**Pneumatic centring pin unit for car body welding fixtures**

**Who needs it, and why**
- Line builders order it for car plants, from the plant's list of approved interfaces.
- It pushes a locating pin through holes in the panels, holds them in place for the weld, then draws the pin back so that they can be lifted off.
- Volume: 1,000 a year. Works cost: at most 250 dollars, bought parts included.

**What it must do**
- Stroke 40 mm, at 200 mm/s.
- At 6 bar: push 350 N, pull 250 N. Working pressure 2 to 8 bar.
- Carry a 0.5 kg locating pin, 70 N across the extended rod end, and 4 Nm of twist.
- Free play at the extended rod end: at most 0.1 mm either way sideways, and 0.2 degrees either way in twist.
- Report both end positions.

**What it must fit**
- Room: 250 mm long retracted, 55 mm wide, 75 mm high with its connector. Mass: at most 1.4 kg.
- Two adjoining mounting faces, each 22.5 mm from the rod axis, used one at a time. Each has two 8 H7 dowel holes, and four M8 threads 16 mm ahead of and behind them. Rows are 30 mm apart, centred on the axis; all holes are 10 mm deep.
- Rod end 88 mm ahead of the dowels when retracted. The fixture plate ends 100 mm behind them.
- Locating pin: 16 mm shank, reaching 20 mm behind its flange; 11 mm cross key, just under 2 mm high; 25 mm flange; M6 locking screws 7.5 mm behind the key's seat.
- Air: two G1/8 threads, clear of the mounting faces.
- Signals: four-pin M12 A-coded plug, 10 to 30 V DC, two PNP outputs of 200 mA.

**Where it works**
- Weld spatter, grinding dust, and strong magnetic fields from spot welding.
- 500,000 cycles between overhauls. Plant fitters replace seals with hand tools, and the position sensing without opening the cylinder.

The designer's answer:

**What the load cases ask**

The worst side load is 70 N at the extended rod end, far outside any bearing. The worst twist is 4 Nm, and it can come anywhere in the stroke. Pressure peaks at 8 bar. The play limits matter as much as strength, because loose bearings move the panel.

**Thirty millimetres of bore**

The end sensing will need a rod tail through the rear of the cylinder, and an 8 mm tail takes 50 mm² from the piston. A 25 mm bore then gives (491 - 50) x 0.6 = 264 N at 6 bar, too little. A 30 mm bore gives (707 - 50) x 0.6 = 394 N.

The pull sets the shank. With 16 mm it is (707 - 201) x 0.6 = 303 N; with 20 mm it would be 236 N, below the target.

**The guide lies in front, beside the mounting holes**

I put the body's front face 41 mm ahead of the dowels. The M8 drillings go 12 mm deep and come within 15.65 mm of the rod axis. Beside a 30 mm cylinder that would leave 0.65 mm of wall to pressure. So the guide, in a 28 mm seat, takes the front of the body and keeps 1.65 mm of wall. The pressure chamber starts 63 mm back, behind the last thread.

The two mounting faces share an edge, and their shared rows lie 7.5 mm from it. An 8 mm hole from one face therefore crosses the other's between 3.5 and 11.5 mm down. The interface forces this. Both patterns are drilled before either is reamed or tapped, so no drill tears a finished thread. The two crossing dowel holes end flat, which leaves a 5 mm wide strip of each far wall whole.

**Stopping the twist without adding width or length**

Two 10 mm guide rods, one on each side of the cylinder, with 3 mm walls, need about 30 + 2 x 10 + 4 x 3 = 62 mm, over the 55 mm allowed. A cross pin through the shank, running in two closed tracks, fits inside the body.

The tracks are 49.4 mm long. The bushes need a wide spread against the side load, so tracks behind them would add their whole length and bring the 221 mm unit to 270 mm. Between the bushes they cost no length. The bushes then stand 57.9 mm apart, centre to centre.

At a radius of 10.1 mm, 4 Nm puts 4,000 / (2 x 10.1) = 198 N on each track. A plain sliding pin would lose about 2 x 198 x 0.15 = 59 N to friction, more than half of the 101 N pull at 2 bar. So each end of the pin carries a 7 mm roller. Roller and track differ by 0.01 mm, and so do roller and pin: 0.01 mm either way at 10.1 mm is 0.06 degrees.

Two 4 mm dowels clock the guide sleeve in notches of the body. The front cap clamps its collar, which stands 0.04 mm proud.

**Bushes and rod under 70 N**

The extended rod end is 84.7 mm ahead of the front bush's centre. The front bush carries 70 x (84.7 + 57.9) / 57.9 = 172 N and the rear one 102 N. Over their plain lengths of 8.9 and 5.4 mm that is 1.2 MPa on each, light for greased phosphor bronze. Both are pressed into the sleeve and reamed in one pass to 16.02 mm, so the shank has 0.02 to 0.04 mm of play. At the loosest, the rod end moves 0.07 mm either way.

The rod is quenched and tempered 42CrMo4. It is ground in one holding, so that socket and shank share an axis, then hard chromed against wear.

**Ends of the stroke**

Outside stops would collect spatter, so the stops are two polyurethane rings inside the cylinder. One moulding serves both places. Each stands 1.2 mm proud, and the tracks run on 1.2 mm past each end, so the cross pin does not take the blow. At 200 mm/s, 0.8 kg brings 0.02 J, and 525 N over 1.2 mm adds at most 0.63 J, of about 4 J that a ring can take.

**Seeing the ends beside a welding gun**

Magnetic switches on the cylinder wall could be tripped by the welding field. Instead, a steel target on the rod's tail passes two bought inductive heads, 40 mm apart, in a dry rear housing. The target clears them by 1 mm and the tail by 6 mm; their range is 2 mm.

The heads sit in an acetal carrier. Their 2 mm leads rise behind a wall, away from the target, and each keeps its spare length as a loop in a well. Four cores join the amplifier to the M12 plug. No cable moves with the rod. The sensor block starts 113 mm behind the dowels, beyond the fixture plate, so its plug may rise past a mounting face.

**Cut from bar, at a thousand a year**

The cost aim rules out casting tools and a separate cylinder liner. The body is milled from 6061-T6 bar and the cylinder bored straight into it, then hard anodised. A steel body would weigh 2.9 times as much and break the mass limit. Cap, housing, piston and closure are cut from the same alloy.

Sleeve, rollers and cross pin are turned, hardened and ground, because their fits are hundredths. The end rings are injection moulded and the block's gasket is die cut. Sensor set, scraper, seals, screws and dowels are bought.

**Keeping dirt out and air in**

A brass lip scrapes spatter off the shank, and a nitrile wiper behind it holds back dust and keeps the grease in. The rod seal lies behind the guide. The rear air feed opens in a ramped 31 mm undercut behind the piston seal's travel, so the seal passes no sharp hole edge.

**Assembly and overhaul**

The rod's 25 mm head passes through neither cap nor sleeve, so both slide on over the tail. Cross pin and rollers follow through the tracks, and this cartridge enters the body from the front. The piston goes on from the rear. Its nut is tightened to 10 Nm while the slots in the rod's head hold the rod, which spares the rollers. Closure, target and sensor module follow.

Two screws release the sensor module, while the closure has two of its own and keeps the cylinder shut. For a new rod seal, the fitter removes module, target, closure, piston and cap screws, then draws the cartridge out forwards.

**Check against the brief**

- **Stroke 40 mm:** met, 49.3 - 6.9 (piston) - 2 x 1.2 (rings) = 40 mm.
- **Speed 200 mm/s:** to be tested. The 2 mm feed holes see up to 131 cm³/s, or 42 m/s, and the rear one opens at the closure's rim.
- **Push and pull at 6 bar:** the piston gives 394 and 303 N. That leaves 44 N for friction on the push and 53 N on the pull, to be tested. The full side load alone can take 274 x 0.15 = 41 N in the bushes. The 3 and 12 N then left are likely too little for the seals, so full force under that load needs more than 6 bar or a larger bore. At 5 bar the push is only 328 N.
- **2 to 8 bar:** to be tested at both ends.
- **70 N, 4 Nm and the 0.5 kg pin:** met by calculation: the rod's cross-pin hole sees 4,885 / 231 = 21 MPa, or 63 with a notch factor of 3, and the hardened cross pin 83 MPa.
- **Play:** met as new, 0.07 of 0.1 mm and 0.06 of 0.2 degrees. Reaming tolerance and wear may add 0.018 mm to the bushes' play; the first is still to be set, the second tested. Under 4 Nm the twist is estimated at 0.14 degrees, to be tested.
- **End signals:** met in layout; immunity to welding fields is to be tested.
- **Room:** met, 221 x 48.7 x 64 mm of 250 x 55 x 75 with the plug's dust cap on.
- **Mass:** met, 1.1 kg nominal; a sum of the pieces gives 1.19 kg, of 1.4.
- **Mounting faces:** places, sizes and depths met, but in the shared rows the crossing breaks into threads and dowel holes from 3.5 mm down.
- **Locating pin, air and plug interfaces:** met: 16 H7 socket, 11.08 mm slots, M6 7.5 mm behind their floor; two G1/8 on a free face; four-pin A-coded M12, two 200 mA outputs.
- **Spatter, dust and 500,000 cycles:** to be tested. The gasket seals the window over the tail, but the lead well closes only on the block's flat face and still needs a gasket.
- **Service:** met, with keys and a box spanner.
- **Cost:** not costed; to be priced against 250 dollars before release. Bar stock, the bore cut in the body, one end ring for two places and a bought sensor set serve it.

Weak spots that stay open: the crossed M8 threads limit the fixture's screws to about 20 Nm; the buyer must agree to that or let one face's pattern shift. The retracted head stops 2 mm from the cap and can pinch, so the unit belongs inside a guard, which the buyer has yet to confirm. Nothing but air holds the rod at either end; to stay put without it, the rod needs a lock.

design.py (build123d, millimetres) builds the pieces and their assembly, and ends with product, the parts list, where each made piece names the folder of its shop programs. Its other words: bodies: what moves as one, the first standing still; joins: how the copies of a body hold; joints: a tree, each at 0 in the pose drawn; stops: copies that meet at the end of a range; cables: drawn only; order: each copy with the way it comes from, and how far; show: about six seconds of the product at work; stands: false if it is held, hung or bolted down; mounted: what a wall, door or bench holds; part_of: the larger machine; carries: the load of its use; yearly: how many are made in a year; spec: the ratings, loads, sizes and flows of such a product; drives: what moves each axis; tools: tool points with their payload. Part 1 of 2:

FILE: design.py
"""Pneumatic centring pin unit: bore 30, stroke 40, non-rotating rod, inductive end sensing.

The axis runs along x, the rod points to +x, and x = 0 is the joint between cap and body. It is drawn retracted.
"""
import math

from build123d import *


# The unit
SIDE = 45
HALF = SIDE / 2
BODY_L, CAP_L, HOUSING_L = 125, 12, 47
STROKE = 40
BORE = 30
EDGE = 0.5  # broken edges and lead-ins
SMALL_EDGE = 0.3
PRESS = 0.05  # bushes in the guide sleeve
PIN_FIT = 0.02  # pin holes are reamed so much under for a press, and over for a slip fit
PILOT_PLAY = 0.04
END_PLAY = 0.2
POINT, FLAT_POINT = 140, 180  # drills
TAP_DRILL = {3: 2.5, 4: 3.3, 5: 4.2, 6: 5, 8: 6.8}
CLEAR = {2: 2.4, 3: 3.4, 4: 4.5, 5: 5.5}
SINK_D = {3: 6.72, 4: 8.96}  # ISO 10642

# Mounting pattern, the same on the top and on the +y face: 4 x M8 and 2 x 8 H7. The unit is bolted by one face at a time
MOUNT_D, MOUNT_DEPTH, MOUNT_ROWS = 8, 10, 30
MOUNT_FIRST, MOUNT_PITCH, MOUNT_DOWEL = 25, 32, 41
MOUNT_DRILLED = 12
MOUNT_THREADS = [(-MOUNT_FIRST - k * MOUNT_PITCH, s * MOUNT_ROWS / 2) for k in (0, 1) for s in (1, -1)]
MOUNT_DOWELS = {s: (-MOUNT_DOWEL, s * MOUNT_ROWS / 2) for s in (1, -1)}
TOP_SHARED, SIDE_SHARED = 1, -1  # each face's row at the edge that the two share
REAM_STOCK, REAM_ROOM = 0.2, 0.6  # a reamed hole is drilled so much smaller and deeper

# Air ports on the -y face: G1/8, ISO 228
PORT_D, PORT_PITCH, PORT_CORE = 9.728, 0.907, 8.8
PORT_THREAD, PORT_DEPTH = 7.5, 9
PORT_Z = -13.5
PORT_FIRST, PORT_SPACING = 58, 48  # for this stroke
PORTS = [-PORT_FIRST, -PORT_FIRST - PORT_SPACING]
FEED_D, FEED_OFFSET, FEED_POINT = 2, 3.3, 118
FEEDS = [(15, 11), (30, 8.5)]  # each feed hole's lean to the rear, and its length

# Rod
ROD_D = 16
SHANK_D = ROD_D - 0.01  # 16 0/-0.02
HEAD_D, HEAD_L, HEAD_EDGE = 24.99, 33, 0.7  # 25 0/-0.02
REACH = 35
SOCKET_D, SOCKET_DEPTH = 16, 20  # H7, for the locating pin
CROSS_W, CROSS_DEPTH = 11.08, 2  # 11 +0.05/+0.1
LOCK_D, LOCK_AT = 6, 7.5  # M6, behind the slot floor
VENT_D, VENT_AT, VENT_MOUTH = 5, 15.5, 5.8
NECK_W, NECK_D = 1.5, 15.6  # grinding relief
SOCKET_RELIEF_W, SOCKET_RELIEF_D = 1.1, 16.3  # and one at the socket's floor
STUD_D, STUD_PITCH = 10, 1  # M10 x 1 for the piston nut
STUD_PILOT_D, STUD_PILOT_L, STUD_L = 9.98, 3.5, 12.5
RELIEF_W, RELIEF_D = 1.5, 8.5
TAIL_D, TAIL_L = 8, 61  # from the shank's shoulder
NOSE_D, NOSE_CONE_L = 6.8, 1.6  # an unbroken cone opens the tail seal, whose lip clears the tenon behind it
TENON_W, TENON_L = 5, 1.4
TAIL_TAP, TAIL_THREAD, TAIL_DRILLED = 3, 8, 10
SEAL_LEAD = (1, 0.4)  # length and rise of the lead-ins that seals pass over
ROD_X = CAP_L + REACH - HEAD_L  # the back of the head is the rod's origin

# Front cap
CAP_CORNER, CAP_POCKET_DEPTH, CAP_POCKET_R = 3, 6, 5
CAP_SCREW_D, CAP_SCREW_L, CAP_SCREW_SQUARE = 5, 16, 35
CAP_THREAD, CAP_DRILLED = 12, 14.5
CAP_SCREWS = [(a * CAP_SCREW_SQUARE / 2, b * CAP_SCREW_SQUARE / 2) for a, b in ((1, 1), (-1, 1), (-1, -1), (1, -1))]
CAP_DOWEL_D, CAP_DOWEL_L = 5, 20
CAP_DOWELS = [(18, 8), (-18, 8)]
SCRAPER_D, SCRAPER_RECESS, SCRAPER_EDGE = 29, 4, 1.2
SCRAPER_H, SCRAPER_OVER, LIP_D, LIP_H, LIP_GRIP = 3.2, 0.1, 20, 4, 0.08
WIPER_H, WIPER_LIP_H = 1.5, 2.2  # a rubber lip behind the brass one keeps fine grit out and the grease in
FLANGE_ROOM = 0.5  # round the sleeve's nose and collar
SCRAPER_X = CAP_L - SCRAPER_RECESS

# Bushes, one in each end of the guide sleeve
BUSH_BORE = 16.02  # reamed in line once pressed in: 0.02 to 0.04 of play over the shank's tolerance
BUSH_D, BUSH_FLANGE_D, BUSH_FLANGE_L = 19, 23, 1.5
FRONT_BUSH_L, REAR_BUSH_L = 11, 6
GREASE_W, GREASE_D = 1.5, 16.8  # a groove in the front bush, which the shank refills from the sleeve's grease
FRONT_BUSH_X = SCRAPER_X - END_PLAY

# Anti-rotation: a cross pin with two rollers, in the closed tracks of the guide sleeve
SLOT_W, ROLLER_PLAY = 7, 0.01  # matched by grinding, in the track and on the pin: 0.06 degrees of twist either way
OVERRUN = 1.2  # at each end, as far as a bumper can give, so that the cross pin never takes the blow
SLOT_END = FRONT_BUSH_X - FRONT_BUSH_L - SLOT_W / 2
CROSS_PIN_X = SLOT_END - OVERRUN - STROKE
SLOT_START = CROSS_PIN_X - OVERRUN
ROLLER_W, ROLLER_Z, ROLLER_END_PLAY = 4, 8.1, 0.1
PIN_D, PIN_HEAD_D, PIN_HEAD_H, PIN_END_L = 4, 5.5, 0.8, 0.8
PIN_WAIST_D, PIN_WAIST_W, PIN_WAIST_FLANK = 3.1, 3.7, 30  # the set screw's point bears on both flanks, and so centres the pin
CLIP_GROOVE_D, CLIP_GROOVE_W, CLIP_D, CLIP_T = 2.3, 0.65, 6, 0.6  # DIN 6799
PIN_GRIP = ROLLER_Z + ROLLER_W + ROLLER_END_PLAY  # from the axis to the pin's head, and to its clip
SET_SCREW_D, SET_SCREW_L, KEY_HOLE_D = 4, 5, 6
SET_SCREW_POINT = 2.5  # ISO 4026
SLEEVE_D, SLEEVE_PLAY = 28, 0.02
COLLAR_SEAT_D, COLLAR_L, COLLAR_NIP = 32, 2.5, 0.04  # the collar stands proud by the nip, so the cap screws clamp the sleeve
CLOCK_PIN_X, CLOCK_PIN_L, CLOCK_PIN_Y = -6, 8, BUSH_D / 2  # m6, tight in the body's notches
NOTCH_DEPTH = 8.5
REAR_BUSH_X = SLOT_START - SLOT_W / 2 - REAR_BUSH_L
SLEEVE_FRONT, SLEEVE_REAR = FRONT_BUSH_X - BUSH_FLANGE_L, REAR_BUSH_X + BUSH_FLANGE_L

# Seals and cylinder
ROD_SEAL_D, ROD_SEAL_H, ROD_SEAL_ROOM = 22, 2.7, 3  # it lies open once the sleeve is drawn out
WALL_BORE, WALL_LAND = 16.5, 1.4
TAIL_SEAL_D, TAIL_SEAL_H, TAIL_SEAL_ROOM = 12, 2.3, 2.5
PISTON_SEAL_ROOT, PISTON_SEAL_H, PISTON_SEAL_ROOM = 22.5, 2.8, 3
LIP_SQUEEZE = 0.3
CHAMBER_X = REAR_BUSH_X - ROD_SEAL_ROOM - WALL_LAND
UNDERCUT_D, UNDERCUT_X, UNDERCUT_L, UNDERCUT_RAMP = 31, -110.3, 5.7, 1.4  # the rear feed opens in it, so the piston seal passes no edge

# Piston and bumpers
PISTON_D, PISTON_BOSS_L, PISTON_LAND = 29.7, 1.3, 1.3
PISTON_L = PISTON_BOSS_L + 2 * PISTON_LAND + PISTON_SEAL_ROOM
STUD_RING, STUD_RING_D, STUD_RING_ROOM = (10, 1.5), 12.4, 2
NUT_AF, NUT_H = 16, 5  # thin nut, ISO 8675; all of it stands free on the piston's back
BUMPER_D, BUMPER_BORE, BUMPER_GRIP = 27, 20, 0.3  # 95 Shore A
BUMPER_H = PISTON_BOSS_L + OVERRUN  # it takes 4 J before metal meets; an unthrottled stroke at 8 bar brings under 3
DOVETAIL = 15  # the bumper's flanks; it snaps over the piston's boss, or into the closure
BUMPER_GROOVES, BUMPER_GROOVE_W, BUMPER_GROOVE_H = 4, 3, 0.5
SHOULDER_X = CHAMBER_X - STROKE - OVERRUN
SHANK_L = ROD_X - SHOULDER_X

# Rear closure, from its front face; two screws of its own hold its oval flange
CLOSURE_X = SHOULDER_X - PISTON_L - OVERRUN
CLOSURE_L = BODY_L + CLOSURE_X - END_PLAY
OVAL_D, OVAL_EAR_D, OVAL_ANGLE = 32, 11, -45
OVAL_ROOM, OVAL_DEPTH = 2, 4  # its recess in the body: on the diameter, and deep
CLOSURE_SCREW_D, CLOSURE_SCREW_L, CLOSURE_SCREW_R, CLOSURE_THREAD, CLOSURE_DRILLED = 4, 12, 19, 9.5, 11
CLOSURE_RING, CLOSURE_RING_ROOT, CLOSURE_RING_AT, CLOSURE_RING_ROOM = (26, 2), 26.8, 4.1, 2.7
NUT_ROOM_D, NUT_ROOM_L = 20, 5.5
TAIL_BORE, TAIL_SEAL_AT = 8.4, 6.5
CHANNEL_W, CHANNEL_DEPTH = 10, 2.4  # across its back, for target and front head

# Rear housing, from its front face
STEP = 18
STEP_X, STEP_Z = STEP - HOUSING_L, HALF - STEP
HOUSING_CORNER = 2.5
REAR_SCREW_D, REAR_SCREW_L, REAR_SCREW_Y = 3, 30, 18.5
REAR_SCREWS = [(REAR_SCREW_Y, 0), (-REAR_SCREW_Y, 0)]
REAR_SINK_D, REAR_SINK_DEPTH = 6, 26.5
REAR_SPOT_D, REAR_THREAD, REAR_DRILLED = 5, 10.5, 11.5  # in the body
REAR_DOWELS = [(-17.5, -17.5), (17.5, 13)]  # uneven, so that it goes on one way only
REAR_DOWEL_D, REAR_DOWEL_L, REAR_DOWEL_OUT, REAR_DOWEL_MOUTH = 3, 24, 16, 0.8  # they guide it before the target comes under the block
POCKET_W, POCKET_MOUTH = 11, 1
TAIL_ROOM, TAIL_ROOM_DEPTH = [(0, 0), (0, -9)], 45  # each room is a slot between two centres
CARRIER_ROOM, CARRIER_ROOM_DEPTH = [(-9, -14.5), (9, -14.5)], 44.5
LEAD_WAY, LEAD_WAY_W, LEAD_WAY_DEPTH = [(-11.5, -14.5), (-11.5, 14)], 6, 25  # a wall parts it from the target's path
LEAD_WELL = [(-14.5, 14), (-10.5, 14)]  # through the step, for the heads to pass and the spare leads to lie in
GASKET_W, GASKET_T, GASKET_SEAT, GASKET_SEAT_R = 19, 1, 0.7, 3  # foam, squeezed 30% under the block round the tail's window
GASKET_WINDOW, GASKET_R = (15, 10), 1
BLOCK_SCREW_D, BLOCK_SCREW_L, BLOCK_SCREW_Z = 5, 25, 17.5
BLOCK_THREAD, BLOCK_DRILLED = 13, 15.5

# Target, sensing heads and their carrier
TARGET_L, TARGET_W, TARGET_CORNER, TARGET_SLOT_L = 4.5, 8, 2, 1.2
TARGET_X = SHOULDER_X - TAIL_L + TARGET_SLOT_L
SMALL_SCREW_L, SENSOR_SCREW_L = 10, 6  # M3 and M2
SENSOR_L, SENSOR_W, SENSOR_H = 15.5, 6.5, 5.5
SENSOR_GAP, FREE_ZONE = 1, 6  # to the target, and to the tail: three times the range
SENSOR_SPOT, SENSOR_SPOT_D = 2.5, 4  # the coil, from the tip
SENSOR_SCREW_D, SENSOR_HOLES, SENSOR_THREAD, SENSOR_SINK = 2, (4.5, 10), 4.5, (4.2, 2.2)  # behind the coil
SENSOR_TOP = -TAIL_D / 2 - FREE_ZONE
SENSOR_X = {1: TARGET_X - SENSOR_SPOT_D / 2 + STROKE, -1: TARGET_X - SENSOR_SPOT_D / 2}  # the front head sees it out, the rear head in
SENSOR_SCREWS = [(SENSOR_X[s] - s * h, 0) for s in (1, -1) for h in SENSOR_HOLES]
LEAD_X = {s: SENSOR_X[s] - s * (SENSOR_L - SENSOR_SPOT) for s in (1, -1)}  # where each lead leaves its head
LEAD_D, BEND = 2, 6  # and its bend radius
CARRIER_X, CARRIER_BOTTOM = -BODY_L - CARRIER_ROOM_DEPTH, CARRIER_ROOM[0][1] - POCKET_W / 2  # it lies on the room's floor
CARRIER_L, CARRIER_W, CARRIER_H, CARRIER_CHANNEL = 43.5, 20, SENSOR_TOP - CARRIER_BOTTOM, SENSOR_W + END_PLAY
CARRIER_SCREWS = [(6.7, -15), (-6.7, -15)]
CARRIER_SCREW_D, CARRIER_THREAD, CARRIER_DRILLED = 3, 8.5, 10.5

# Sensor block, from the step's inner corner
BLOCK_W, ELBOW_W, BLOCK_EDGE, ELBOW_EDGE, NECK_BLEND = 47, 14, 0.6, 0.5, 0.3
ELBOW_Y = BLOCK_W / 2 - ELBOW_W
BLOCK_NOTCH_W, BLOCK_NOTCH_DEPTH = 9.4, 4
BLOCK_HOLE_Z = BLOCK_SCREW_Z - STEP_Z
BLOCK_WALL, BLOCK_BOSS_Y, BLOCK_BOSS_Z = 1.5, -6, 8
BOARD_X, BOARD_T = -11, 1
CHIPS = [((-17.5, 13.5), (6, 4, 1.5)), ((-3, 5), (3, 3, 1.2)), ((2, 5), (3, 3, 1.2))]  # place and size on the board
LEAD_HOLES = [(-2 * BEND, 13.7), (-2 * BEND, 11.1)]
SWIVEL_D, SWIVEL_Z = 5, 4.8  # the cores' way into the elbow
LENS_W, LENS_CHORD, LENS_H, LENS_FIRST, LENS_PITCH = 3.6, 12.5, 2, -9.7, 3.9
LENS_Y = [LENS_FIRST - k * LENS_PITCH for k in range(3)]
LENS_STEM_D, LENS_STEM_L = 2.4, 5.5
ELBOW_R, ELBOW_SCREW = 8, (-5.3, 13.5)
ELBOW_SCREW_D, ELBOW_SCREW_L, ELBOW_HEAD_D, ELBOW_HEAD_H, ELBOW_KEY = 4, 15, 6.2, 4, 4
PLUG_X, PLUG_Y = -STEP / 2, ELBOW_Y + ELBOW_W / 2
PLUG_D, PLUG_L, PLUG_NECK_L, PLUG_NECK_D = 12, 17, 7, (12.4, 11.6)  # M12 x 1, A-coded, IEC 61076-2-101
INSERT_D, INSERT_BORE, INSERT_L, INSERT_FLOOR = 10, 8.3, 13, 4
CONTACT_D, CONTACT_L, CONTACT_CIRCLE = 1, 10.5, 5
DUST_CAP_D, DUST_CAP_L, DUST_RIM_D, DUST_RIM_H, DUST_RIBS, DUST_CAP_TOP = 14, 11.5, 17.3, 1.5, 64, 19
DUST_CAP_GRIP = 0.04  # drawn as it sits; free it is 0.3 smaller, and the thread's crests bite into it
BLOCK_X = -BODY_L + STEP_X

# ISO 4762: head diameter, head height, key
CAP_HEADS = {2: (3.8, 2, 1.5), 3: (5.5, 3, 2.5), 5: (8.5, 5, 4)}
SUNK_KEYS = {3: 2, 4: 2.5}  # ISO 10642

UP = (Align.CENTER, Align.CENTER, Align.MIN)
DOWN = (Align.CENTER, Align.CENTER, Align.MAX)
TOP_FACE = Plane.XY.offset(HALF)
SIDE_FACE = Plane((0, HALF, 0), x_dir=(1, 0, 0), z_dir=(0, 1, 0))
PORT_FACE = Plane.XZ.offset(HALF)


def front_at(x, points):
    """Places (y, z) on a face that looks forward."""
    return Locations(*[Plane((x, y, z), z_dir=(1, 0, 0)) for y, z in points])


def back_at(x, points):
    """Places (y, z) on a face that looks back."""
    return Locations(*[Plane((x, y, z), z_dir=(-1, 0, 0)) for y, z in points])


def half_section(points):
    """The face to revolve about x, from its corners (x, diameter)."""
    with BuildSketch() as section:
        with BuildLine():
            Polyline([(x, d / 2) for x, d in points], close=True)
        make_face()
    return section.sketch


def point_length(d, angle=POINT):
    return d / 2 / math.tan(math.radians(angle / 2))


def blind_hole(d, depth, core=None, core_depth=None, mouth=0, angle=POINT):
    """A drilled hole down from z = 0; with a core it is tapped or reamed to d for its depth."""
    core, core_depth = core or d, core_depth or depth
    wall = [(d / 2 + mouth, 0), (d / 2, -mouth), (d / 2, -depth), (core / 2, -depth), (core / 2, -core_depth)]
    with BuildPart() as hole:
        with BuildSketch(Plane.XZ):
            with BuildLine():
                Polyline((0, 0), *dict.fromkeys(wall), (0, -core_depth - point_length(core, angle)), close=True)
            make_face()
        revolve(axis=Axis.Z)
    return hole.part


def tapped_hole(d, depth, drilled):
    return blind_hole(d, depth, TAP_DRILL[d], drilled)


def reamed_hole(d, depth, mouth=SMALL_EDGE, angle=POINT):
    return blind_hole(d, depth, round(d) - REAM_STOCK, depth + REAM_ROOM, mouth, angle)


def cut_square(top, bottom):
    """The 45 section's corners (y, z), anticlockwise, with the upper and lower edges chamfered."""
    return [(HALF, bottom - HALF), (HALF, HALF - top), (HALF - top, HALF), (top - HALF, HALF),
            (-HALF, HALF - top), (-HALF, bottom - HALF), (bottom - HALF, -HALF), (HALF - bottom, -HALF)]


def polar(r, angle):
    return r * math.cos(math.radians(angle)), r * math.sin(math.radians(angle))


CLOSURE_SCREWS = [polar(s * CLOSURE_SCREW_R, OVAL_ANGLE) for s in (1, -1)]


def oval_corners(off):
    """Where the closure flange's straight sides touch its hub and ears (y, z), anticlockwise, with the outline moved outward."""
    lean = math.degrees(math.acos((OVAL_D - OVAL_EAR_D) / 2 / CLOSURE_SCREW_R))
    hub, ear = OVAL_D / 2 + off, OVAL_EAR_D / 2 + off
    corners = []
    for (y, z), angle in zip(CLOSURE_SCREWS, (OVAL_ANGLE, OVAL_ANGLE + 180)):
        touch = [polar(ear, angle + s * lean) for s in (-1, 1)]
        corners += [polar(hub, angle - lean), *[(y + a, z + b) for a, b in touch], polar(hub, angle + lean)]
    return corners


def oval(off=0):
    corners = oval_corners(off)
    with BuildSketch() as outline:
        with BuildLine():
            for k in range(0, 8, 2):
                Line(corners[k], corners[k + 1])
                RadiusArc(corners[k + 1], corners[(k + 2) % 8], -(OVAL_D if k % 4 else OVAL_EAR_D) / 2 - off)
        make_face()
    return outline.sketch


def slot(centres, width):
    first, second = map(Vector, centres)
    with BuildSketch() as outline:
        SlotCenterPoint((first + second) / 2, second, width)
    return outline.sketch


def feed_way(port_x, lean):
    """A feed hole's mouth on its port's floor, and its direction."""
    along, back = polar(1, lean)
    return Vector(port_x - FEED_OFFSET, PORT_DEPTH - HALF, PORT_Z), Vector(-back, along, 0)


# Turned outlines (x, diameter), each from the front to the rear
LEAD_L, LEAD_RISE = SEAL_LEAD
BORE_LEAD = (1, 2 * math.tan(math.radians(30)))  # length, and what the diameter opens by
FLANGE_X, SEAT_FLOOR, SEAL_FLOOR = OVAL_DEPTH - BODY_L, REAR_BUSH_X - END_PLAY, REAR_BUSH_X - ROD_SEAL_ROOM
SLEEVE_SEAT = [
    (0, COLLAR_SEAT_D + 2 * SMALL_EDGE), (-SMALL_EDGE, COLLAR_SEAT_D), (-COLLAR_L, COLLAR_SEAT_D),
    (-COLLAR_L, SLEEVE_D + 2 * EDGE), (-COLLAR_L - EDGE, SLEEVE_D), (SEAT_FLOOR, SLEEVE_D),
    (SEAT_FLOOR, ROD_SEAL_D + 2 * SMALL_EDGE), (SEAT_FLOOR - SMALL_EDGE, ROD_SEAL_D), (SEAL_FLOOR, ROD_SEAL_D)]
UNDERCUT = [(UNDERCUT_X, BORE), (UNDERCUT_X - UNDERCUT_RAMP, UNDERCUT_D), (UNDERCUT_X - UNDERCUT_L + UNDERCUT_RAMP, UNDERCUT_D), (UNDERCUT_X - UNDERCUT_L, BORE)]
CYLINDER = [(CHAMBER_X, BORE), *UNDERCUT, (FLANGE_X + BORE_LEAD[0], BORE), (FLANGE_X, BORE + BORE_LEAD[1])]
FLANGE_RECESS = [(FLANGE_X, OVAL_D + OVAL_ROOM), (-BODY_L, OVAL_D + OVAL_ROOM)]
BODY_BORE = [*SLEEVE_SEAT, (SEAL_FLOOR, WALL_BORE), (CHAMBER_X, WALL_BORE), *CYLINDER, *FLANGE_RECESS]
CAP_HOLE_D = BUSH_FLANGE_D + FLANGE_ROOM
CAP_BORE = [(CAP_L, SCRAPER_D + 2 * SCRAPER_EDGE), (CAP_L - SCRAPER_EDGE, SCRAPER_D), (SCRAPER_X, SCRAPER_D),
            (SCRAPER_X, CAP_HOLE_D), (EDGE, CAP_HOLE_D), (0, CAP_HOLE_D + 2 * EDGE)]
STUD_END, RELIEF_X, TAIL_END = -SHANK_L - STUD_L, -SHANK_L - STUD_PILOT_L, -SHANK_L - TAIL_L
SLOT_FLOOR = HEAD_L - CROSS_DEPTH
SOCKET_FLOOR = SLOT_FLOOR - SOCKET_DEPTH
ROD_OUTLINE = [
    (HEAD_L, HEAD_D - 2 * SMALL_EDGE), (HEAD_L - SMALL_EDGE, HEAD_D), (HEAD_EDGE, HEAD_D), (0, HEAD_D - 2 * HEAD_EDGE),
    (0, NECK_D), (-NECK_W, NECK_D), (-NECK_W, SHANK_D), (LEAD_L - SHANK_L, SHANK_D), (-SHANK_L, SHANK_D - 2 * LEAD_RISE),
    (-SHANK_L, STUD_PILOT_D), (RELIEF_X, STUD_PILOT_D), (RELIEF_X, RELIEF_D), (RELIEF_X - RELIEF_W, RELIEF_D),
    (RELIEF_X - RELIEF_W, STUD_D), (STUD_END + (STUD_D - RELIEF_D) / 2, STUD_D), (STUD_END, RELIEF_D),
    (STUD_END, TAIL_D), (TAIL_END + TENON_L + NOSE_CONE_L, TAIL_D), (TAIL_END + TENON_L, NOSE_D),
    (TAIL_END + SMALL_EDGE, NOSE_D), (TAIL_END, NOSE_D - 2 * SMALL_EDGE)]
SOCKET = [(HEAD_L, SOCKET_D + 2 * SMALL_EDGE), (SLOT_FLOOR, SOCKET_D + 2 * SMALL_EDGE), (SLOT_FLOOR - SMALL_EDGE, SOCKET_D),
          (SOCKET_FLOOR + SOCKET_RELIEF_W, SOCKET_D), (SOCKET_FLOOR + SOCKET_RELIEF_W, SOCKET_RELIEF_D), (SOCKET_FLOOR, SOCKET_RELIEF_D)]
GROOVE_X = -PISTON_BOSS_L - PISTON_LAND
BARB = 2 * (PISTON_BOSS_L - SMALL_EDGE) * math.tan(math.radians(DOVETAIL))  # on the diameter
BOSS_D, BUMPER_SEAT_D = BUMPER_BORE + BUMPER_GRIP, BUMPER_D - BUMPER_GRIP
PISTON_OUTLINE = [
    (0, BOSS_D + BARB - 2 * SMALL_EDGE), (-SMALL_EDGE, BOSS_D + BARB), (-PISTON_BOSS_L, BOSS_D),
    (-PISTON_BOSS_L, PISTON_D - 2 * SMALL_EDGE), (-PISTON_BOSS_L - SMALL_EDGE, PISTON_D), (GROOVE_X, PISTON_D),
    (GROOVE_X, PISTON_SEAL_ROOT), (GROOVE_X - PISTON_SEAL_ROOM, PISTON_SEAL_ROOT), (GROOVE_X - PISTON_SEAL_ROOM, PISTON_D),
    (SMALL_EDGE - PISTON_L, PISTON_D), (-PISTON_L, PISTON_D - 2 * SMALL_EDGE)]
PISTON_BORE = [(0, STUD_RING_D + 2 * SMALL_EDGE), (-SMALL_EDGE, STUD_RING_D), (-STUD_RING_ROOM, STUD_RING_D),
               (-STUD_RING_ROOM, STUD_D + 2 * SMALL_EDGE), (-STUD_RING_ROOM - SMALL_EDGE, STUD_D),
               (SMALL_EDGE - PISTON_L, STUD_D), (-PISTON_L, STUD_D + 2 * SMALL_EDGE)]
SPIGOT_D, FLANGE_AT = BORE - PILOT_PLAY, FLANGE_X - CLOSURE_X
CLOSURE_OUTLINE = [
    (0, SPIGOT_D - 2 * LEAD_RISE), (-LEAD_L, SPIGOT_D), (-CLOSURE_RING_AT, SPIGOT_D), (-CLOSURE_RING_AT, CLOSURE_RING_ROOT),
    (-CLOSURE_RING_AT - CLOSURE_RING_ROOM, CLOSURE_RING_ROOT), (-CLOSURE_RING_AT - CLOSURE_RING_ROOM, SPIGOT_D), (FLANGE_AT, SPIGOT_D)]
CLOSURE_BORE = [
    (0, BUMPER_SEAT_D - BARB + 2 * SMALL_EDGE), (-SMALL_EDGE, BUMPER_SEAT_D - BARB), (-PISTON_BOSS_L, BUMPER_SEAT_D),
    (-PISTON_BOSS_L, NUT_ROOM_D), (-NUT_ROOM_L, NUT_ROOM_D), (-NUT_ROOM_L, TAIL_BORE + 2 * SMALL_EDGE), (-NUT_ROOM_L - SMALL_EDGE, TAIL_BORE),
    (-TAIL_SEAL_AT, TAIL_BORE), (-TAIL_SEAL_AT, TAIL_SEAL_D), (-TAIL_SEAL_AT - TAIL_SEAL_ROOM, TAIL_SEAL_D),
    (-TAIL_SEAL_AT - TAIL_SEAL_ROOM, TAIL_BORE), (-CLOSURE_L, TAIL_BORE)]


def ring_outline(d, length, edge, x=0):
    """A plain outside (edge > 0) or bore (edge < 0) with a chamfer at each end."""
    return [(x, d - 2 * edge), (x - abs(edge), d), (x + abs(edge) - length, d), (x - length, d - 2 * edge)]


def bush_outlines(length):
    """Outside and bore, from the flange's face."""
    flange = [(0, BUSH_FLANGE_D), (-BUSH_FLANGE_L, BUSH_FLANGE_D), (-BUSH_FLANGE_L, BUSH_D + PRESS)]
    return flange + ring_outline(BUSH_D + PRESS, length, EDGE)[2:], ring_outline(BUSH_BORE, length, -SMALL_EDGE)


GREASE_FROM, GREASE_TO = (GREASE_W - FRONT_BUSH_L) / 2, -(GREASE_W + FRONT_BUSH_L) / 2
ROLLER_OUTLINE = ring_outline(SLOT_W - ROLLER_PLAY, ROLLER_W, SMALL_EDGE)
ROLLER_BORE = ring_outline(PIN_D, ROLLER_W, -SMALL_EDGE)
JOURNAL_D, PIN_TOP, PIN_END = PIN_D - ROLLER_PLAY, PIN_GRIP + PIN_HEAD_H, -PIN_GRIP - CLIP_GROOVE_W - PIN_END_L
WAIST_SLOPE = math.tan(math.radians(PIN_WAIST_FLANK))
WAIST_FLOOR_W = PIN_WAIST_W - (JOURNAL_D - PIN_WAIST_D) / WAIST_SLOPE
SET_SCREW_Y = (PIN_WAIST_D + (SET_SCREW_POINT - WAIST_FLOOR_W) * WAIST_SLOPE) / 2  # where its point meets the flanks
PIN_OUTLINE = [
    (PIN_TOP, PIN_HEAD_D), (PIN_GRIP, PIN_HEAD_D), (PIN_GRIP, JOURNAL_D),
    (PIN_WAIST_W / 2, JOURNAL_D), (WAIST_FLOOR_W / 2, PIN_WAIST_D), (-WAIST_FLOOR_W / 2, PIN_WAIST_D), (-PIN_WAIST_W / 2, JOURNAL_D),
    (-PIN_GRIP, JOURNAL_D), (-PIN_GRIP, CLIP_GROOVE_D), (PIN_END + PIN_END_L, CLIP_GROOVE_D), (PIN_END + PIN_END_L, JOURNAL_D),
    (PIN_END + SMALL_EDGE, JOURNAL_D), (PIN_END, JOURNAL_D - 2 * SMALL_EDGE)]
BARREL_D, COLLAR_D = SLEEVE_D - SLEEVE_PLAY, COLLAR_SEAT_D - FLANGE_ROOM
SLEEVE_OUTLINE = [
    (SLEEVE_FRONT, BUSH_FLANGE_D - 2 * SMALL_EDGE), (SLEEVE_FRONT - SMALL_EDGE, BUSH_FLANGE_D), (COLLAR_NIP, BUSH_FLANGE_D),
    (COLLAR_NIP, COLLAR_D), (-COLLAR_L, COLLAR_D), (-COLLAR_L, BARREL_D), (SLEEVE_REAR + EDGE, BARREL_D), (SLEEVE_REAR, BARREL_D - 2 * EDGE)]
SLEEVE_INSIDE = ring_outline(BUSH_D, SLEEVE_FRONT - SLEEVE_REAR, -EDGE, SLEEVE_FRONT)


def make_body():
    # The cylinder is fine bored and hard anodised; the outside, the seats and the threads are masked and stay bright
    with BuildPart() as body:
        with BuildSketch(Plane.YZ):
            Polygon(*cut_square(EDGE, EDGE), align=None)
        extrude(amount=-BODY_L)
        chamfer(body.faces().filter_by(Axis.X).edges(), EDGE)
        extrude(Plane.YZ.offset(-BODY_L) * oval(OVAL_ROOM / 2), OVAL_DEPTH, dir=(1, 0, 0), mode=Mode.SUBTRACT)
        revolve(half_section([(0, 0), *BODY_BORE[:-2], (FLANGE_X, 0)]), Axis.X, mode=Mode.SUBTRACT)
        # Mounting patterns; at the shared edge their holes run into each other, so both are drilled before either is reamed or tapped
        # There each dowel hole ends flat inside the other, and leaves its far wall whole
        for face, shared in ((TOP_FACE, TOP_SHARED), (SIDE_FACE, SIDE_SHARED)):
            with Locations(face):
                with Locations(*MOUNT_THREADS):
                    add(tapped_hole(MOUNT_D, MOUNT_DEPTH, MOUNT_DRILLED), mode=Mode.SUBTRACT)
                with Locations(MOUNT_DOWELS[-shared]):
                    add(reamed_hole(MOUNT_D, MOUNT_DEPTH), mode=Mode.SUBTRACT)
                with Locations(MOUNT_DOWELS[shared]):
                    add(reamed_hole(MOUNT_D, MOUNT_DEPTH, angle=FLAT_POINT), mode=Mode.SUBTRACT)
        # Ports, each with a feed hole that meets the bore beyond the piston seal's travel
        with Locations(PORT_FACE):
            with Locations(*[(x, PORT_Z) for x in PORTS]):
                Cylinder(PORT_D / 2, PORT_THREAD, align=DOWN, mode=Mode.SUBTRACT)
                Cylinder(PORT_CORE / 2, PORT_DEPTH, align=DOWN, mode=Mode.SUBTRACT)
        for x, (lean, length) in zip(PORTS, FEEDS):
            mouth, way = feed_way(x, lean)
            with Locations(Plane(mouth - way * FEED_D, z_dir=-way)):
                add(blind_hole(FEED_D, FEED_D + length, angle=FEED_POINT), mode=Mode.SUBTRACT)
        # Front face: cap screws, cap dowels, and the notches that clock the sleeve
        with front_at(0, CAP_SCREWS):
            add(tapped_hole(CAP_SCREW_D, CAP_THREAD, CAP_DRILLED), mode=Mode.SUBTRACT)
        with front_at(0, CAP_DOWELS):
            add(reamed_hole(CAP_DOWEL_D - PIN_FIT, CAP_DOWEL_L / 2), mode=Mode.SUBTRACT)
        with BuildSketch(Plane.YZ):
            SlotCenterToCenter(2 * (CLOCK_PIN_Y + CLOCK_PIN_L), PIN_D)
        extrude(amount=-NOTCH_DEPTH, mode=Mode.SUBTRACT)
        # Rear face: closure screws, housing screws and dowels
        with back_at(FLANGE_X, CLOSURE_SCREWS):
            add(tapped_hole(CLOSURE_SCREW_D, CLOSURE_THREAD, CLOSURE_DRILLED), mode=Mode.SUBTRACT)
        with back_at(-BODY_L, REAR_SCREWS):
            add(tapped_hole(REAR_SCREW_D, REAR_THREAD, REAR_DRILLED), mode=Mode.SUBTRACT)
            Cylinder(REAR_SPOT_D / 2, OVAL_DEPTH, align=DOWN, mode=Mode.SUBTRACT)
        with back_at(-BODY_L, REAR_DOWELS):
            add(reamed_hole(REAR_DOWEL_D - PIN_FIT, REAR_DOWEL_L - REAR_DOWEL_OUT), mode=Mode.SUBTRACT)
    return body.part


def make_front_cap():
    with BuildPart() as cap:
        with BuildSketch(Plane.YZ):
            Polygon(*cut_square(CAP_CORNER, CAP_CORNER), align=None)
        extrude(amount=CAP_L)
        # Corner pockets for the screw heads
        with BuildSketch(Plane.YZ.offset(CAP_L)):
            with Locations(*[(y + math.copysign(CAP_POCKET_R, y), z + math.copysign(CAP_POCKET_R, z)) for y, z in CAP_SCREWS]):
                RectangleRounded(4 * CAP_POCKET_R, 4 * CAP_POCKET_R, CAP_POCKET_R)
        extrude(amount=-CAP_POCKET_DEPTH, mode=Mode.SUBTRACT)
        ends = cap.faces().filter_by(Axis.X).sort_by(Axis.X)
        chamfer(ends[0].edges() + ends[-1].edges(), SMALL_EDGE)
        revolve(half_section([(CAP_L, 0), *CAP_BORE, (0, 0)]), Axis.X, mode=Mode.SUBTRACT)
        with back_at(0, CAP_SCREWS):
            Hole(CLEAR[CAP_SCREW_D] / 2)
        with back_at(0, CAP_DOWELS):
            CounterSinkHole((CAP_DOWEL_D + PIN_FIT) / 2, CAP_DOWEL_D / 2 + SMALL_EDGE, counter_sink_angle=90)
    return cap.part


def make_rear_housing():
    with BuildPart() as housing:
        with BuildSketch(Plane.YZ):
            Polygon(*cut_square(EDGE, HOUSING_CORNER), align=None)
        extrude(amount=-HOUSING_L)
        with Locations((STEP_X, 0, STEP_Z)):
            Box(STEP, SIDE, STEP, align=(Align.MAX, Align.CENTER, Align.MIN), mode=Mode.SUBTRACT)
        rear, step, front = housing.faces().filter_by(Axis.X).sort_by(Axis.X)
        chamfer(front.edges(), EDGE)
        chamfer(rear.edges() + step.edges().sort_by(Axis.Z)[-1:], SMALL_EDGE)
        # Rooms for tail and target, for the carrier, and for the leads
        for centres, width, depth in ((TAIL_ROOM, POCKET_W, TAIL_ROOM_DEPTH), (CARRIER_ROOM, POCKET_W, CARRIER_ROOM_DEPTH),
                                      (LEAD_WAY, LEAD_WAY_W, LEAD_WAY_DEPTH), (LEAD_WELL, POCKET_W, -STEP_X)):
            extrude(Plane.YZ * slot(centres, width), depth, dir=(-1, 0, 0), mode=Mode.SUBTRACT)
        # Lead-in for the target
        loft([Plane.YZ * slot(TAIL_ROOM, POCKET_W + 2 * POCKET_MOUTH), Plane.YZ.offset(-POCKET_MOUTH) * slot(TAIL_ROOM, POCKET_W)], ruled=True, mode=Mode.SUBTRACT)
        # Seat for the gasket, in the step's floor
        with BuildSketch(Plane.YZ.offset(STEP_X)):
            with Locations((0, STEP_Z - GASKET_SEAT + GASKET_SEAT_R)):
                SlotCenterToCenter(GASKET_W, 2 * GASKET_SEAT_R)
        extrude(amount=-STEP, mode=Mode.SUBTRACT)
        with front_at(0, REAR_DOWELS):
            add(reamed_hole(REAR_DOWEL_D + PIN_FIT, REAR_DOWEL_OUT + EDGE, REAR_DOWEL_MOUTH), mode=Mode.SUBTRACT)
        with back_at(-HOUSING_L, REAR_SCREWS):
            CounterBoreHole(CLEAR[REAR_SCREW_D] / 2, REAR_SINK_D / 2, REAR_SINK_DEPTH)
        with back_at(-HOUSING_L, CARRIER_SCREWS):
            CounterSinkHole(CLEAR[CARRIER_SCREW_D] / 2, SINK_D[CARRIER_SCREW_D] / 2, HOUSING_L - CARRIER_ROOM_DEPTH, 90)
        with back_at(STEP_X, [(0, BLOCK_SCREW_Z)]):
            add(tapped_hole(BLOCK_SCREW_D, BLOCK_THREAD, BLOCK_DRILLED), mode=Mode.SUBTRACT)
    return housing.part


GASKET_OUTLINE = [
    (0, GASKET_WINDOW[1] / 2), (0, GASKET_W / 2), (-STEP, GASKET_W / 2), (-STEP, -GASKET_W / 2), (0, -GASKET_W / 2),
    (0, -GASKET_WINDOW[1] / 2), (-GASKET_WINDOW[0], -GASKET_WINDOW[1] / 2), (-GASKET_WINDOW[0], GASKET_WINDOW[1] / 2)]


def make_block_gasket():
    # Closed-cell foam with an adhesive back; its legs butt on the step's wall
    with BuildPart() as gasket:
        with BuildSketch() as plan:
            Polygon(*GASKET_OUTLINE, align=None)
            fillet(plan.vertices(), GASKET_R)
        extrude(amount=GASKET_T)
    return gasket.part


def make_rod():
    # Head, socket, shank and tail are ground in one holding, and the sizes hold with the plating
    with BuildPart() as rod:
        revolve(half_section([(HEAD_L, 0), *ROD_OUTLINE, (TAIL_END, 0)]), Axis.X)
        # Socket and crossed slots for the locating pin
        revolve(half_section([(HEAD_L, 0), *SOCKET, (SOCKET_FLOOR, 0)]), Axis.X, mode=Mode.SUBTRACT)
        with BuildSketch(Plane.YZ.offset(HEAD_L)):
            Rectangle(CROSS_W, SIDE)
            Rectangle(SIDE, CROSS_W)
        extrude(amount=-CROSS_DEPTH, mode=Mode.SUBTRACT)
        with Locations(Plane.XY, Plane.XZ):
            with Locations((SLOT_FLOOR - LOCK_AT, 0)):
                Hole(LOCK_D / 2)
        with Locations(*[Rot(angle, 0, 0) for angle in range(0, 360, 90)]):
            with Locations((SLOT_FLOOR - VENT_AT, 0, HEAD_D / 2)):
                CounterSinkHole(VENT_D / 2, VENT_MOUTH / 2, HEAD_D / 2, 90)
        # Cross pin, and its set screw at right angles; the mouths are chamfered, since the wiper passes them
        for angle, d in ((0, PIN_D), (180, PIN_D), (-90, SET_SCREW_D)):
            with Locations(Pos(CROSS_PIN_X - ROD_X, 0) * Rot(angle, 0, 0) * Pos(0, 0, SHANK_D / 2)):
                CounterSinkHole(d / 2, d / 2 + EDGE, SHANK_D / 2, 90)
        # Tenon and thread for the target
        with Locations(*[(TAIL_END, 0, s * (TENON_W + TAIL_D) / 2) for s in (1, -1)]):
            Box(2 * TENON_L, TAIL_D, TAIL_D, mode=Mode.SUBTRACT)
        with back_at(TAIL_END, [(0, 0)]):
            add(blind_hole(TAIL_TAP, TAIL_THREAD, TAP_DRILL[TAIL_TAP], TAIL_DRILLED, SMALL_EDGE), mode=Mode.SUBTRACT)
    return rod.part


def make_guide_sleeve():
    # A whole ring at each end holds the tracks to their width, and carries a bush
    with BuildPart() as sleeve:
        revolve(half_section(SLEEVE_OUTLINE + SLEEVE_INSIDE[::-1]), Axis.X)
        extrude(slot([(SLOT_START, 0), (SLOT_END, 0)], SLOT_W), SLEEVE_D, both=True, mode=Mode.SUBTRACT)
        # Holes for the clocking pins, and to reach the set screw
        with Locations(Plane.XZ):
            with Locations((CLOCK_PIN_X, 0)):
                Hole((PIN_D - PIN_FIT) / 2)
            with Locations((CROSS_PIN_X, 0)):
                Hole(KEY_HOLE_D / 2)
    return sleeve.part


def make_roller():
    with BuildPart() as roller:
        revolve(half_section(ROLLER_OUTLINE + ROLLER_BORE[::-1]), Axis.X)
    return roller.part


def make_cross_pin():
    # Its head keeps one roller on, and an E-clip the other
    with BuildPart() as pin:
        revolve(half_section([(PIN_TOP, 0), *PIN_OUTLINE, (PIN_END, 0)]), Axis.X)
    return pin.part


def make_front_bush():
    outside, bore = bush_outlines(FRONT_BUSH_L)
    with BuildPart() as bush:
        revolve(half_section(outside + bore[::-1]), Axis.X)
        with front_at(GREASE_TO, [(0, 0)]):
            Cylinder(GREASE_D / 2, GREASE_W, align=UP, mode=Mode.SUBTRACT)
    return bush.part


def make_rear_bush():
    # Its flange backs the rod seal
    outside, bore = bush_outlines(REAR_BUSH_L)
    with BuildPart() as bush:
        revolve(half_section(outside + bore[::-1]), Axis.X)
    return bush.part


def make_piston():
    with BuildPart() as piston:
        revolve(half_section(PISTON_OUTLINE + PISTON_BORE[::-1]), Axis.X)
    return piston.part


def make_rear_closure():
    with BuildPart() as closure:
        revolve(half_section([(0, 0), *CLOSURE_OUTLINE, (FLANGE_AT, 0)]), Axis.X)
        extrude(Plane.YZ.offset(FLANGE_AT) * oval(), CLOSURE_L + FLANGE_AT, dir=(-1, 0, 0))
        revolve(half_section([(0, 0), *CLOSURE_BORE, (-CLOSURE_L, 0)]), Axis.X, mode=Mode.SUBTRACT)
        with Locations((-CLOSURE_L, 0, 0)):
            Box(2 * CHANNEL_DEPTH, CHANNEL_W, SIDE, mode=Mode.SUBTRACT)
        with back_at(-CLOSURE_L, CLOSURE_SCREWS):
            CounterSinkHole(CLEAR[CLOSURE_SCREW_D] / 2, SINK_D[CLOSURE_SCREW_D] / 2, CLOSURE_L + FLANGE_AT, 90)
    return closure.part


def make_bumper():
    with BuildPart() as bumper:
        with BuildSketch(Plane.XZ):
            with Locations((BUMPER_BORE / 2, 0)):
                Trapezoid((BUMPER_D - BUMPER_BORE) / 2, BUMPER_H, 90 - DOVETAIL, align=Align.MIN)
        revolve(axis=Axis.Z)
        # The grooves let the air reach the whole piston while it lies on the ring
        with Locations((0, 0, BUMPER_H)):
            with PolarLocations((BUMPER_D + BUMPER_BORE) / 4, BUMPER_GROOVES, 180 / BUMPER_GROOVES):
                Box(BUMPER_D - BUMPER_BORE, BUMPER_GROOVE_W, BUMPER_GROOVE_H, align=DOWN, mode=Mode.SUBTRACT)
    return bumper.part


TARGET_SIDE, TARGET_FOOT = TARGET_W / 2, SENSOR_TOP + SENSOR_GAP
TARGET_OUTLINE = [
    (TARGET_SIDE, TARGET_FOOT), (TARGET_SIDE, TARGET_SIDE - TARGET_CORNER), (TARGET_SIDE - TARGET_CORNER, TARGET_SIDE),
    (TARGET_CORNER - TARGET_SIDE, TARGET_SIDE), (-TARGET_SIDE, TARGET_SIDE - TARGET_CORNER), (-TARGET_SIDE, TARGET_FOOT)]


def make_target():
    # It hangs from the tail, and its foot passes over the heads
    with BuildPart() as target:
        with BuildSketch(Plane.YZ):
            Polygon(*TARGET_OUTLINE, align=None)
        extrude(amount=-TARGET_L)
        chamfer(target.faces().sort_by(Axis.X)[0].edges(), EDGE)
        Box(2 * TARGET_SLOT_L, TARGET_W, TENON_W + PILOT_PLAY, mode=Mode.SUBTRACT)
        with back_at(-TARGET_L, [(0, 0)]):
            CounterSinkHole(CLEAR[TAIL_TAP] / 2, SINK_D[TAIL_TAP] / 2, counter_sink_angle=90)
    return target.part


THROAT = [(LEAD_X[s] - CARRIER_X, -BEND) for s in (-1, 1)]  # the centres about which the leads turn out of the channel
THROAT_R = BEND - LEAD_D / 2


def make_sensor_carrier():
    with BuildPart() as carrier:
        with Locations((0, 0, CARRIER_BOTTOM)):
            Box(CARRIER_L, CARRIER_W, CARRIER_H, align=(Align.MIN, Align.CENTER, Align.MIN))
        chamfer(carrier.faces().sort_by(Axis.Z)[0].edges(), EDGE)
        # Channel for the heads, and a throat in its side that grips both leads
        (rear_x, y), (front_x, _) = THROAT
        with BuildSketch(Plane.XY.offset(SENSOR_TOP)):
            with Locations(((rear_x + front_x) / 2, 0)):
                Rectangle(front_x - rear_x, BEND, align=(Align.CENTER, Align.MAX))
            with Locations(*THROAT):
                Circle(THROAT_R, mode=Mode.SUBTRACT)
            with Locations(((rear_x + front_x) / 2, y)):
                Rectangle(front_x - rear_x - 2 * THROAT_R, CARRIER_W, align=(Align.CENTER, Align.MAX))
            Rectangle(CARRIER_L, CARRIER_CHANNEL, align=(Align.MIN, Align.CENTER))
        extrude(amount=-SENSOR_H, mode=Mode.SUBTRACT)
        with Locations(*[Plane((x - CARRIER_X, y, CARRIER_BOTTOM), z_dir=(0, 0, -1)) for x, y in SENSOR_SCREWS]):
            CounterBoreHole(CLEAR[SENSOR_SCREW_D] / 2, SENSOR_SINK[0] / 2, SENSOR_SINK[1])
        with back_at(0, CARRIER_SCREWS):
            add(tapped_hole(CARRIER_SCREW_D, CARRIER_THREAD, CARRIER_DRILLED), mode=Mode.SUBTRACT)
    return carrier.part

# Bought seals

def make_u_cup(bore, d, height):
    """The heel lies on z = 0, and the lips open to +z, toward the pressure."""
    r, w = bore / 2, (d - bore) / 2
    with BuildPart() as seal:
        with BuildSketch(Plane.XZ):
            with BuildLine():
                Polyline((r + 0.05 * w, 0), (r + 0.95 * w, 0), (r + w + LIP_SQUEEZE, 0.8 * height), (r + 0.9 * w, height), (r + 0.7 * w, height),
                         (r + 0.5 * w, 0.55 * height), (r + 0.3 * w, height), (r + 0.1 * w, height), (r - LIP_SQUEEZE, 0.8 * height), close=True)
            make_face()
        revolve(axis=Axis.Z)
    return seal.part


def make_piston_seal():
    width = (BORE - PISTON_SEAL_ROOT) / 2 + 2 * LIP_SQUEEZE
    with BuildPart() as seal:
        with BuildSketch(Plane.XZ):
            with Locations(((BORE + PISTON_SEAL_ROOT) / 4, 0)):
                SlotOverall(width, PISTON_SEAL_H)
                with Locations((0, PISTON_SEAL_H / 2), (0, -PISTON_SEAL_H / 2)):
                    Circle(PISTON_SEAL_H / 4, mode=Mode.SUBTRACT)
        revolve(axis=Axis.Z)
    return seal.part


def make_o_ring(bore, cord):
    with BuildPart() as ring:
        Torus((bore + cord) / 2, cord / 2)
    return ring.part


def make_scraper_case():
    with BuildPart() as case:
        revolve(half_section([*ring_outline(SCRAPER_D + SCRAPER_OVER, SCRAPER_H, SMALL_EDGE, SCRAPER_H), (0, LIP_D), (SCRAPER_H, LIP_D)]), Axis.X)
    return case.part


def make_scraper_lip():
    # Thin slit rings that spring on the shank, drawn as one
    with BuildPart() as lip:
        revolve(half_section([(LIP_H, SHANK_D - LIP_GRIP), (LIP_H, ROD_D + EDGE), (SCRAPER_H, LIP_D), (WIPER_H, LIP_D), (WIPER_H, ROD_D + 2), (SCRAPER_H, ROD_D)]), Axis.X)
    return lip.part


def make_scraper_wiper():
    with BuildPart() as wiper:
        revolve(half_section([(WIPER_LIP_H, ROD_D - LIP_SQUEEZE), (WIPER_LIP_H, ROD_D + EDGE), (WIPER_H, ROD_D + 1.5), (WIPER_H, LIP_D), (0, LIP_D), (0, ROD_D + 1)]), Axis.X)
    return wiper.part


# Bought sensor set

def board_outline():
    left, right, top = BLOCK_WALL - BLOCK_W / 2, ELBOW_Y - BLOCK_WALL, STEP - BLOCK_WALL
    with BuildSketch() as outline:
        Polygon((left, BLOCK_WALL), (right, BLOCK_WALL), (right, BLOCK_BOSS_Z), (BLOCK_BOSS_Y, BLOCK_BOSS_Z), (BLOCK_BOSS_Y, top), (left, top), align=None)
    return outline.sketch


def make_sensor_block():
    with BuildPart() as block:
        with Locations((0, ELBOW_Y, 0)):
            Box(STEP, BLOCK_W - ELBOW_W, STEP, align=(Align.MAX, Align.MAX, Align.MIN))
        fillet(block.edges().filter_by(lambda e: e.center().X < 0), BLOCK_EDGE)
        with BuildSketch(Plane.YZ.offset(-STEP)):
            SlotCenterPoint((0, STEP), (0, BLOCK_HOLE_Z), BLOCK_NOTCH_W)
        extrude(amount=BLOCK_NOTCH_DEPTH, mode=Mode.SUBTRACT)
        with front_at(0, [(0, BLOCK_HOLE_Z)]):
            Hole(CLEAR[BLOCK_SCREW_D] / 2)
        # The board's room, with ways for leads, light and cores
        extrude(Plane.YZ.offset(-BLOCK_WALL) * board_outline(), 2 * BLOCK_WALL - STEP, dir=(1, 0, 0), mode=Mode.SUBTRACT)
        with front_at(0, LEAD_HOLES):
            Hole(LEAD_D / 2 + 0.1, BLOCK_WALL)
        with back_at(-STEP, [(y, STEP / 2) for y in LENS_Y]):
            Hole(LENS_STEM_D / 2, BLOCK_WALL)
        with Locations(Plane((BOARD_X, ELBOW_Y, SWIVEL_Z), z_dir=(0, 1, 0))):
            Hole(SWIVEL_D / 2, BLOCK_WALL)
        with Locations(Plane((ELBOW_SCREW[0], ELBOW_Y, ELBOW_SCREW[1]), z_dir=(0, 1, 0))):
            Hole(ELBOW_SCREW_D / 2, ELBOW_SCREW_L + ELBOW_HEAD_H - ELBOW_W + 1)
    return block.part


def make_amplifier_board():
    # Part of the bought block: oscillator chip, two output stages and three lamps
    with BuildPart() as board:
        extrude(Plane.YZ.offset(BOARD_X - BOARD_T / 2) * board_outline(), BOARD_T, dir=(1, 0, 0))
        with Locations(Plane.YZ.offset(BOARD_X + BOARD_T / 2)):
            for place, size in CHIPS:
                with Locations(place):
                    Box(*size, align=UP)
        with back_at(BOARD_X - BOARD_T / 2, [(y, STEP / 2) for y in LENS_Y]):
            Box(2, 2, STEP + BOARD_X - BOARD_T / 2 - LENS_STEM_L, align=UP)
    return board.part


def make_lens():
    with BuildPart() as lens:
        with BuildSketch(Plane.XZ):
            with BuildLine():
                ThreePointArc((0, -LENS_CHORD / 2), (-LENS_H, 0), (0, LENS_CHORD / 2))
                Line((0, LENS_CHORD / 2), (0, -LENS_CHORD / 2))
            make_face()
        extrude(amount=LENS_W / 2, both=True)
        with front_at(0, [(0, 0)]):
            Cylinder(LENS_STEM_D / 2, LENS_STEM_L, align=UP)
    return lens.part


def make_connector_elbow():
    with BuildPart() as elbow:
        with Locations((0, ELBOW_Y, 0)):
            Box(STEP, ELBOW_W, STEP, align=(Align.MAX, Align.MIN, Align.MIN))
        fillet(elbow.edges().filter_by(Axis.Y).group_by(Axis.Z)[0].sort_by(Axis.X)[-1], ELBOW_R)
        fillet(elbow.faces().sort_by(Axis.Y)[-1].edges() + elbow.edges().filter_by(Axis.Y).filter_by(lambda e: e.center().X < 1 - STEP or e.center().Z > STEP - 1), ELBOW_EDGE)
        with Locations((PLUG_X, PLUG_Y, STEP)):
            Cone(PLUG_NECK_D[0] / 2, PLUG_NECK_D[1] / 2, PLUG_NECK_L, align=UP)
        fillet(elbow.faces().filter_by(GeomType.CONE).edges().sort_by(Axis.Z)[0], NECK_BLEND)
        with Locations((PLUG_X, PLUG_Y, STEP + PLUG_L)):
            Cylinder(PLUG_D / 2, PLUG_L - PLUG_NECK_L, align=DOWN)
            chamfer(elbow.edges().sort_by(Axis.Z)[-1], EDGE)
            Hole(INSERT_D / 2, INSERT_L)
        with Locations(Plane((ELBOW_SCREW[0], BLOCK_W / 2, ELBOW_SCREW[1]), z_dir=(0, 1, 0))):
            CounterBoreHole(CLEAR[ELBOW_SCREW_D] / 2, ELBOW_HEAD_D / 2 + 0.2, ELBOW_HEAD_H)
        # The cores' way from the block to the contacts
        with Locations((BOARD_X, ELBOW_Y, SWIVEL_Z - SWIVEL_D / 2)):
            Box(SWIVEL_D, ELBOW_W / 2 + SWIVEL_D / 2, STEP / 2 + SWIVEL_D / 2, align=(Align.CENTER, Align.MIN, Align.MIN), mode=Mode.SUBTRACT)
        with Locations((BOARD_X, PLUG_Y, SWIVEL_Z)):
            Cylinder(SWIVEL_D / 2, STEP, align=UP, mode=Mode.SUBTRACT)
    return elbow.part


def make_elbow_screw():
    with BuildPart() as screw:
        Cylinder(ELBOW_HEAD_D / 2, ELBOW_HEAD_H, align=UP)
        chamfer(screw.edges().sort_by(Axis.Z)[-1], SMALL_EDGE)
        Cylinder(ELBOW_SCREW_D / 2, ELBOW_SCREW_L, align=DOWN)
        with BuildSketch(Plane.XY.offset(ELBOW_HEAD_H)):
            RegularPolygon(ELBOW_KEY / 2, 6, major_radius=False, rotation=30)
        extrude(amount=-0.6 * ELBOW_HEAD_H, mode=Mode.SUBTRACT)
    return screw.part


def make_plug_insert():
    with BuildPart() as insert:
        Cylinder(INSERT_D / 2, INSERT_L, align=UP)
        with BuildSketch(Plane.XY.offset(INSERT_FLOOR)):
            Circle(INSERT_BORE / 2)
            with PolarLocations(INSERT_BORE / 2, 1, 135):  # the A-code key
                SlotOverall(2.4, 1.4, mode=Mode.SUBTRACT)
        extrude(amount=INSERT_L, mode=Mode.SUBTRACT)
        with PolarLocations(CONTACT_CIRCLE / 2, 4):
            Hole(CONTACT_D / 2)
    return insert.part


def make_plug_contact():
    with BuildPart() as contact:
        Cylinder(CONTACT_D / 2, CONTACT_L, align=UP)
        chamfer(contact.edges().sort_by(Axis.Z)[-1], SMALL_EDGE)
    return contact.part


def make_sensing_head():
    """The coil lies at the origin and looks up; the lead leaves the -x end."""
    with BuildPart() as head:
        with Locations((SENSOR_SPOT, 0, 0)):
            Box(SENSOR_L, SENSOR_W, SENSOR_H, align=(Align.MAX, Align.CENTER, Align.MAX))
        chamfer(head.edges().filter_by(Axis.X) + head.faces().sort_by(Axis.X)[-1].edges(), SMALL_EDGE)
        Hole(SENSOR_SPOT_D / 2, 0.1)
        with Locations(*[(-h, 0, -SENSOR_H) for h in SENSOR_HOLES]):
            Cylinder(SENSOR_SCREW_D / 2, SENSOR_THREAD, align=UP, mode=Mode.SUBTRACT)
    return head.part


def make_dust_cap():
    with BuildPart() as cap:
        with BuildSketch():
            Polygon(*[Vector(DUST_RIM_D / 2 - SMALL_EDGE * (k % 2), 0).rotate(Axis.Z, k * 180 / DUST_RIBS) for k in range(2 * DUST_RIBS)], align=None)
        extrude(amount=-DUST_RIM_H)
        Cylinder(DUST_CAP_D / 2, DUST_CAP_L, align=DOWN)
        fillet(cap.edges().sort_by(Axis.Z)[0], SMALL_EDGE)
        with Locations((0, 0, -DUST_RIM_H)):
            Cylinder((PLUG_D - DUST_CAP_GRIP) / 2, DUST_CAP_L, align=DOWN, mode=Mode.SUBTRACT)
    return cap.part


# Standard parts

def make_cap_screw(d, length):
    """ISO 4762."""
    head_d, head_h, key = CAP_HEADS[d]
    with BuildPart() as screw:
        Cylinder(head_d / 2, head_h, align=UP)
        fillet(screw.edges().sort_by(Axis.Z)[-1], d / 10)
        Cylinder(d / 2, length, align=DOWN)
        chamfer(screw.edges().sort_by(Axis.Z)[0], 0.12 * d)
        with BuildSketch(Plane.XY.offset(head_h)):
            RegularPolygon(key / 2, 6, major_radius=False)
        extrude(amount=-0.55 * head_h, mode=Mode.SUBTRACT)
    return screw.part


def make_countersunk_screw(d, length):
    """ISO 10642."""
    with BuildPart() as screw:
        Cone(d / 2, SINK_D[d] / 2, (SINK_D[d] - d) / 2, align=DOWN)
        Cylinder(d / 2, length, align=DOWN)
        chamfer(screw.edges().sort_by(Axis.Z)[0], 0.12 * d)
        with BuildSketch():
            RegularPolygon(SUNK_KEYS[d] / 2, 6, major_radius=False)
        extrude(amount=-0.44 * d, mode=Mode.SUBTRACT)
    return screw.part


def make_e_clip():
    """DIN 6799."""
    with BuildPart() as clip:
        with BuildSketch():
            Circle(CLIP_D / 2)
            Circle(CLIP_GROOVE_D / 2, mode=Mode.SUBTRACT)
            Rectangle(CLIP_D, 0.85 * CLIP_GROOVE_D, align=(Align.MIN, Align.CENTER), mode=Mode.SUBTRACT)
        extrude(amount=CLIP_T)
    return clip.part


def make_set_screw(d, length):
    """ISO 4026."""
    with BuildPart() as screw:
        Cylinder(d / 2, length, align=DOWN)
        chamfer(screw.edges().sort_by(Axis.Z)[0], (d - SET_SCREW_POINT) / 2)
        with BuildSketch():
            RegularPolygon(d / 4, 6, major_radius=False)
        extrude(amount=-d / 2, mode=Mode.SUBTRACT)
    return screw.part


def make_dowel(d, length):
    """ISO 8734."""
    with BuildPart() as pin:
        Cylinder(d / 2, length, align=UP)
        chamfer(pin.edges().filter_by(GeomType.CIRCLE), d / 10)
    return pin.part


def make_piston_nut():
    """ISO 8675, the ISO 4035 thin nut in M10 x 1."""
    with BuildPart() as nut:
        Cylinder(NUT_AF / math.sqrt(3), NUT_H, align=UP)
        chamfer(nut.edges().filter_by(GeomType.CIRCLE), 1)
        with BuildSketch():
            RegularPolygon(NUT_AF / 2, 6, major_radius=False)
            Circle(STUD_D / 2, mode=Mode.SUBTRACT)
        extrude(amount=NUT_H, mode=Mode.INTERSECT)
    return nut.part


def at(x, y=0, z=0):
    """A place, with y and z taken from the unit's axis."""
    return Pos(x, y, HALF + z)
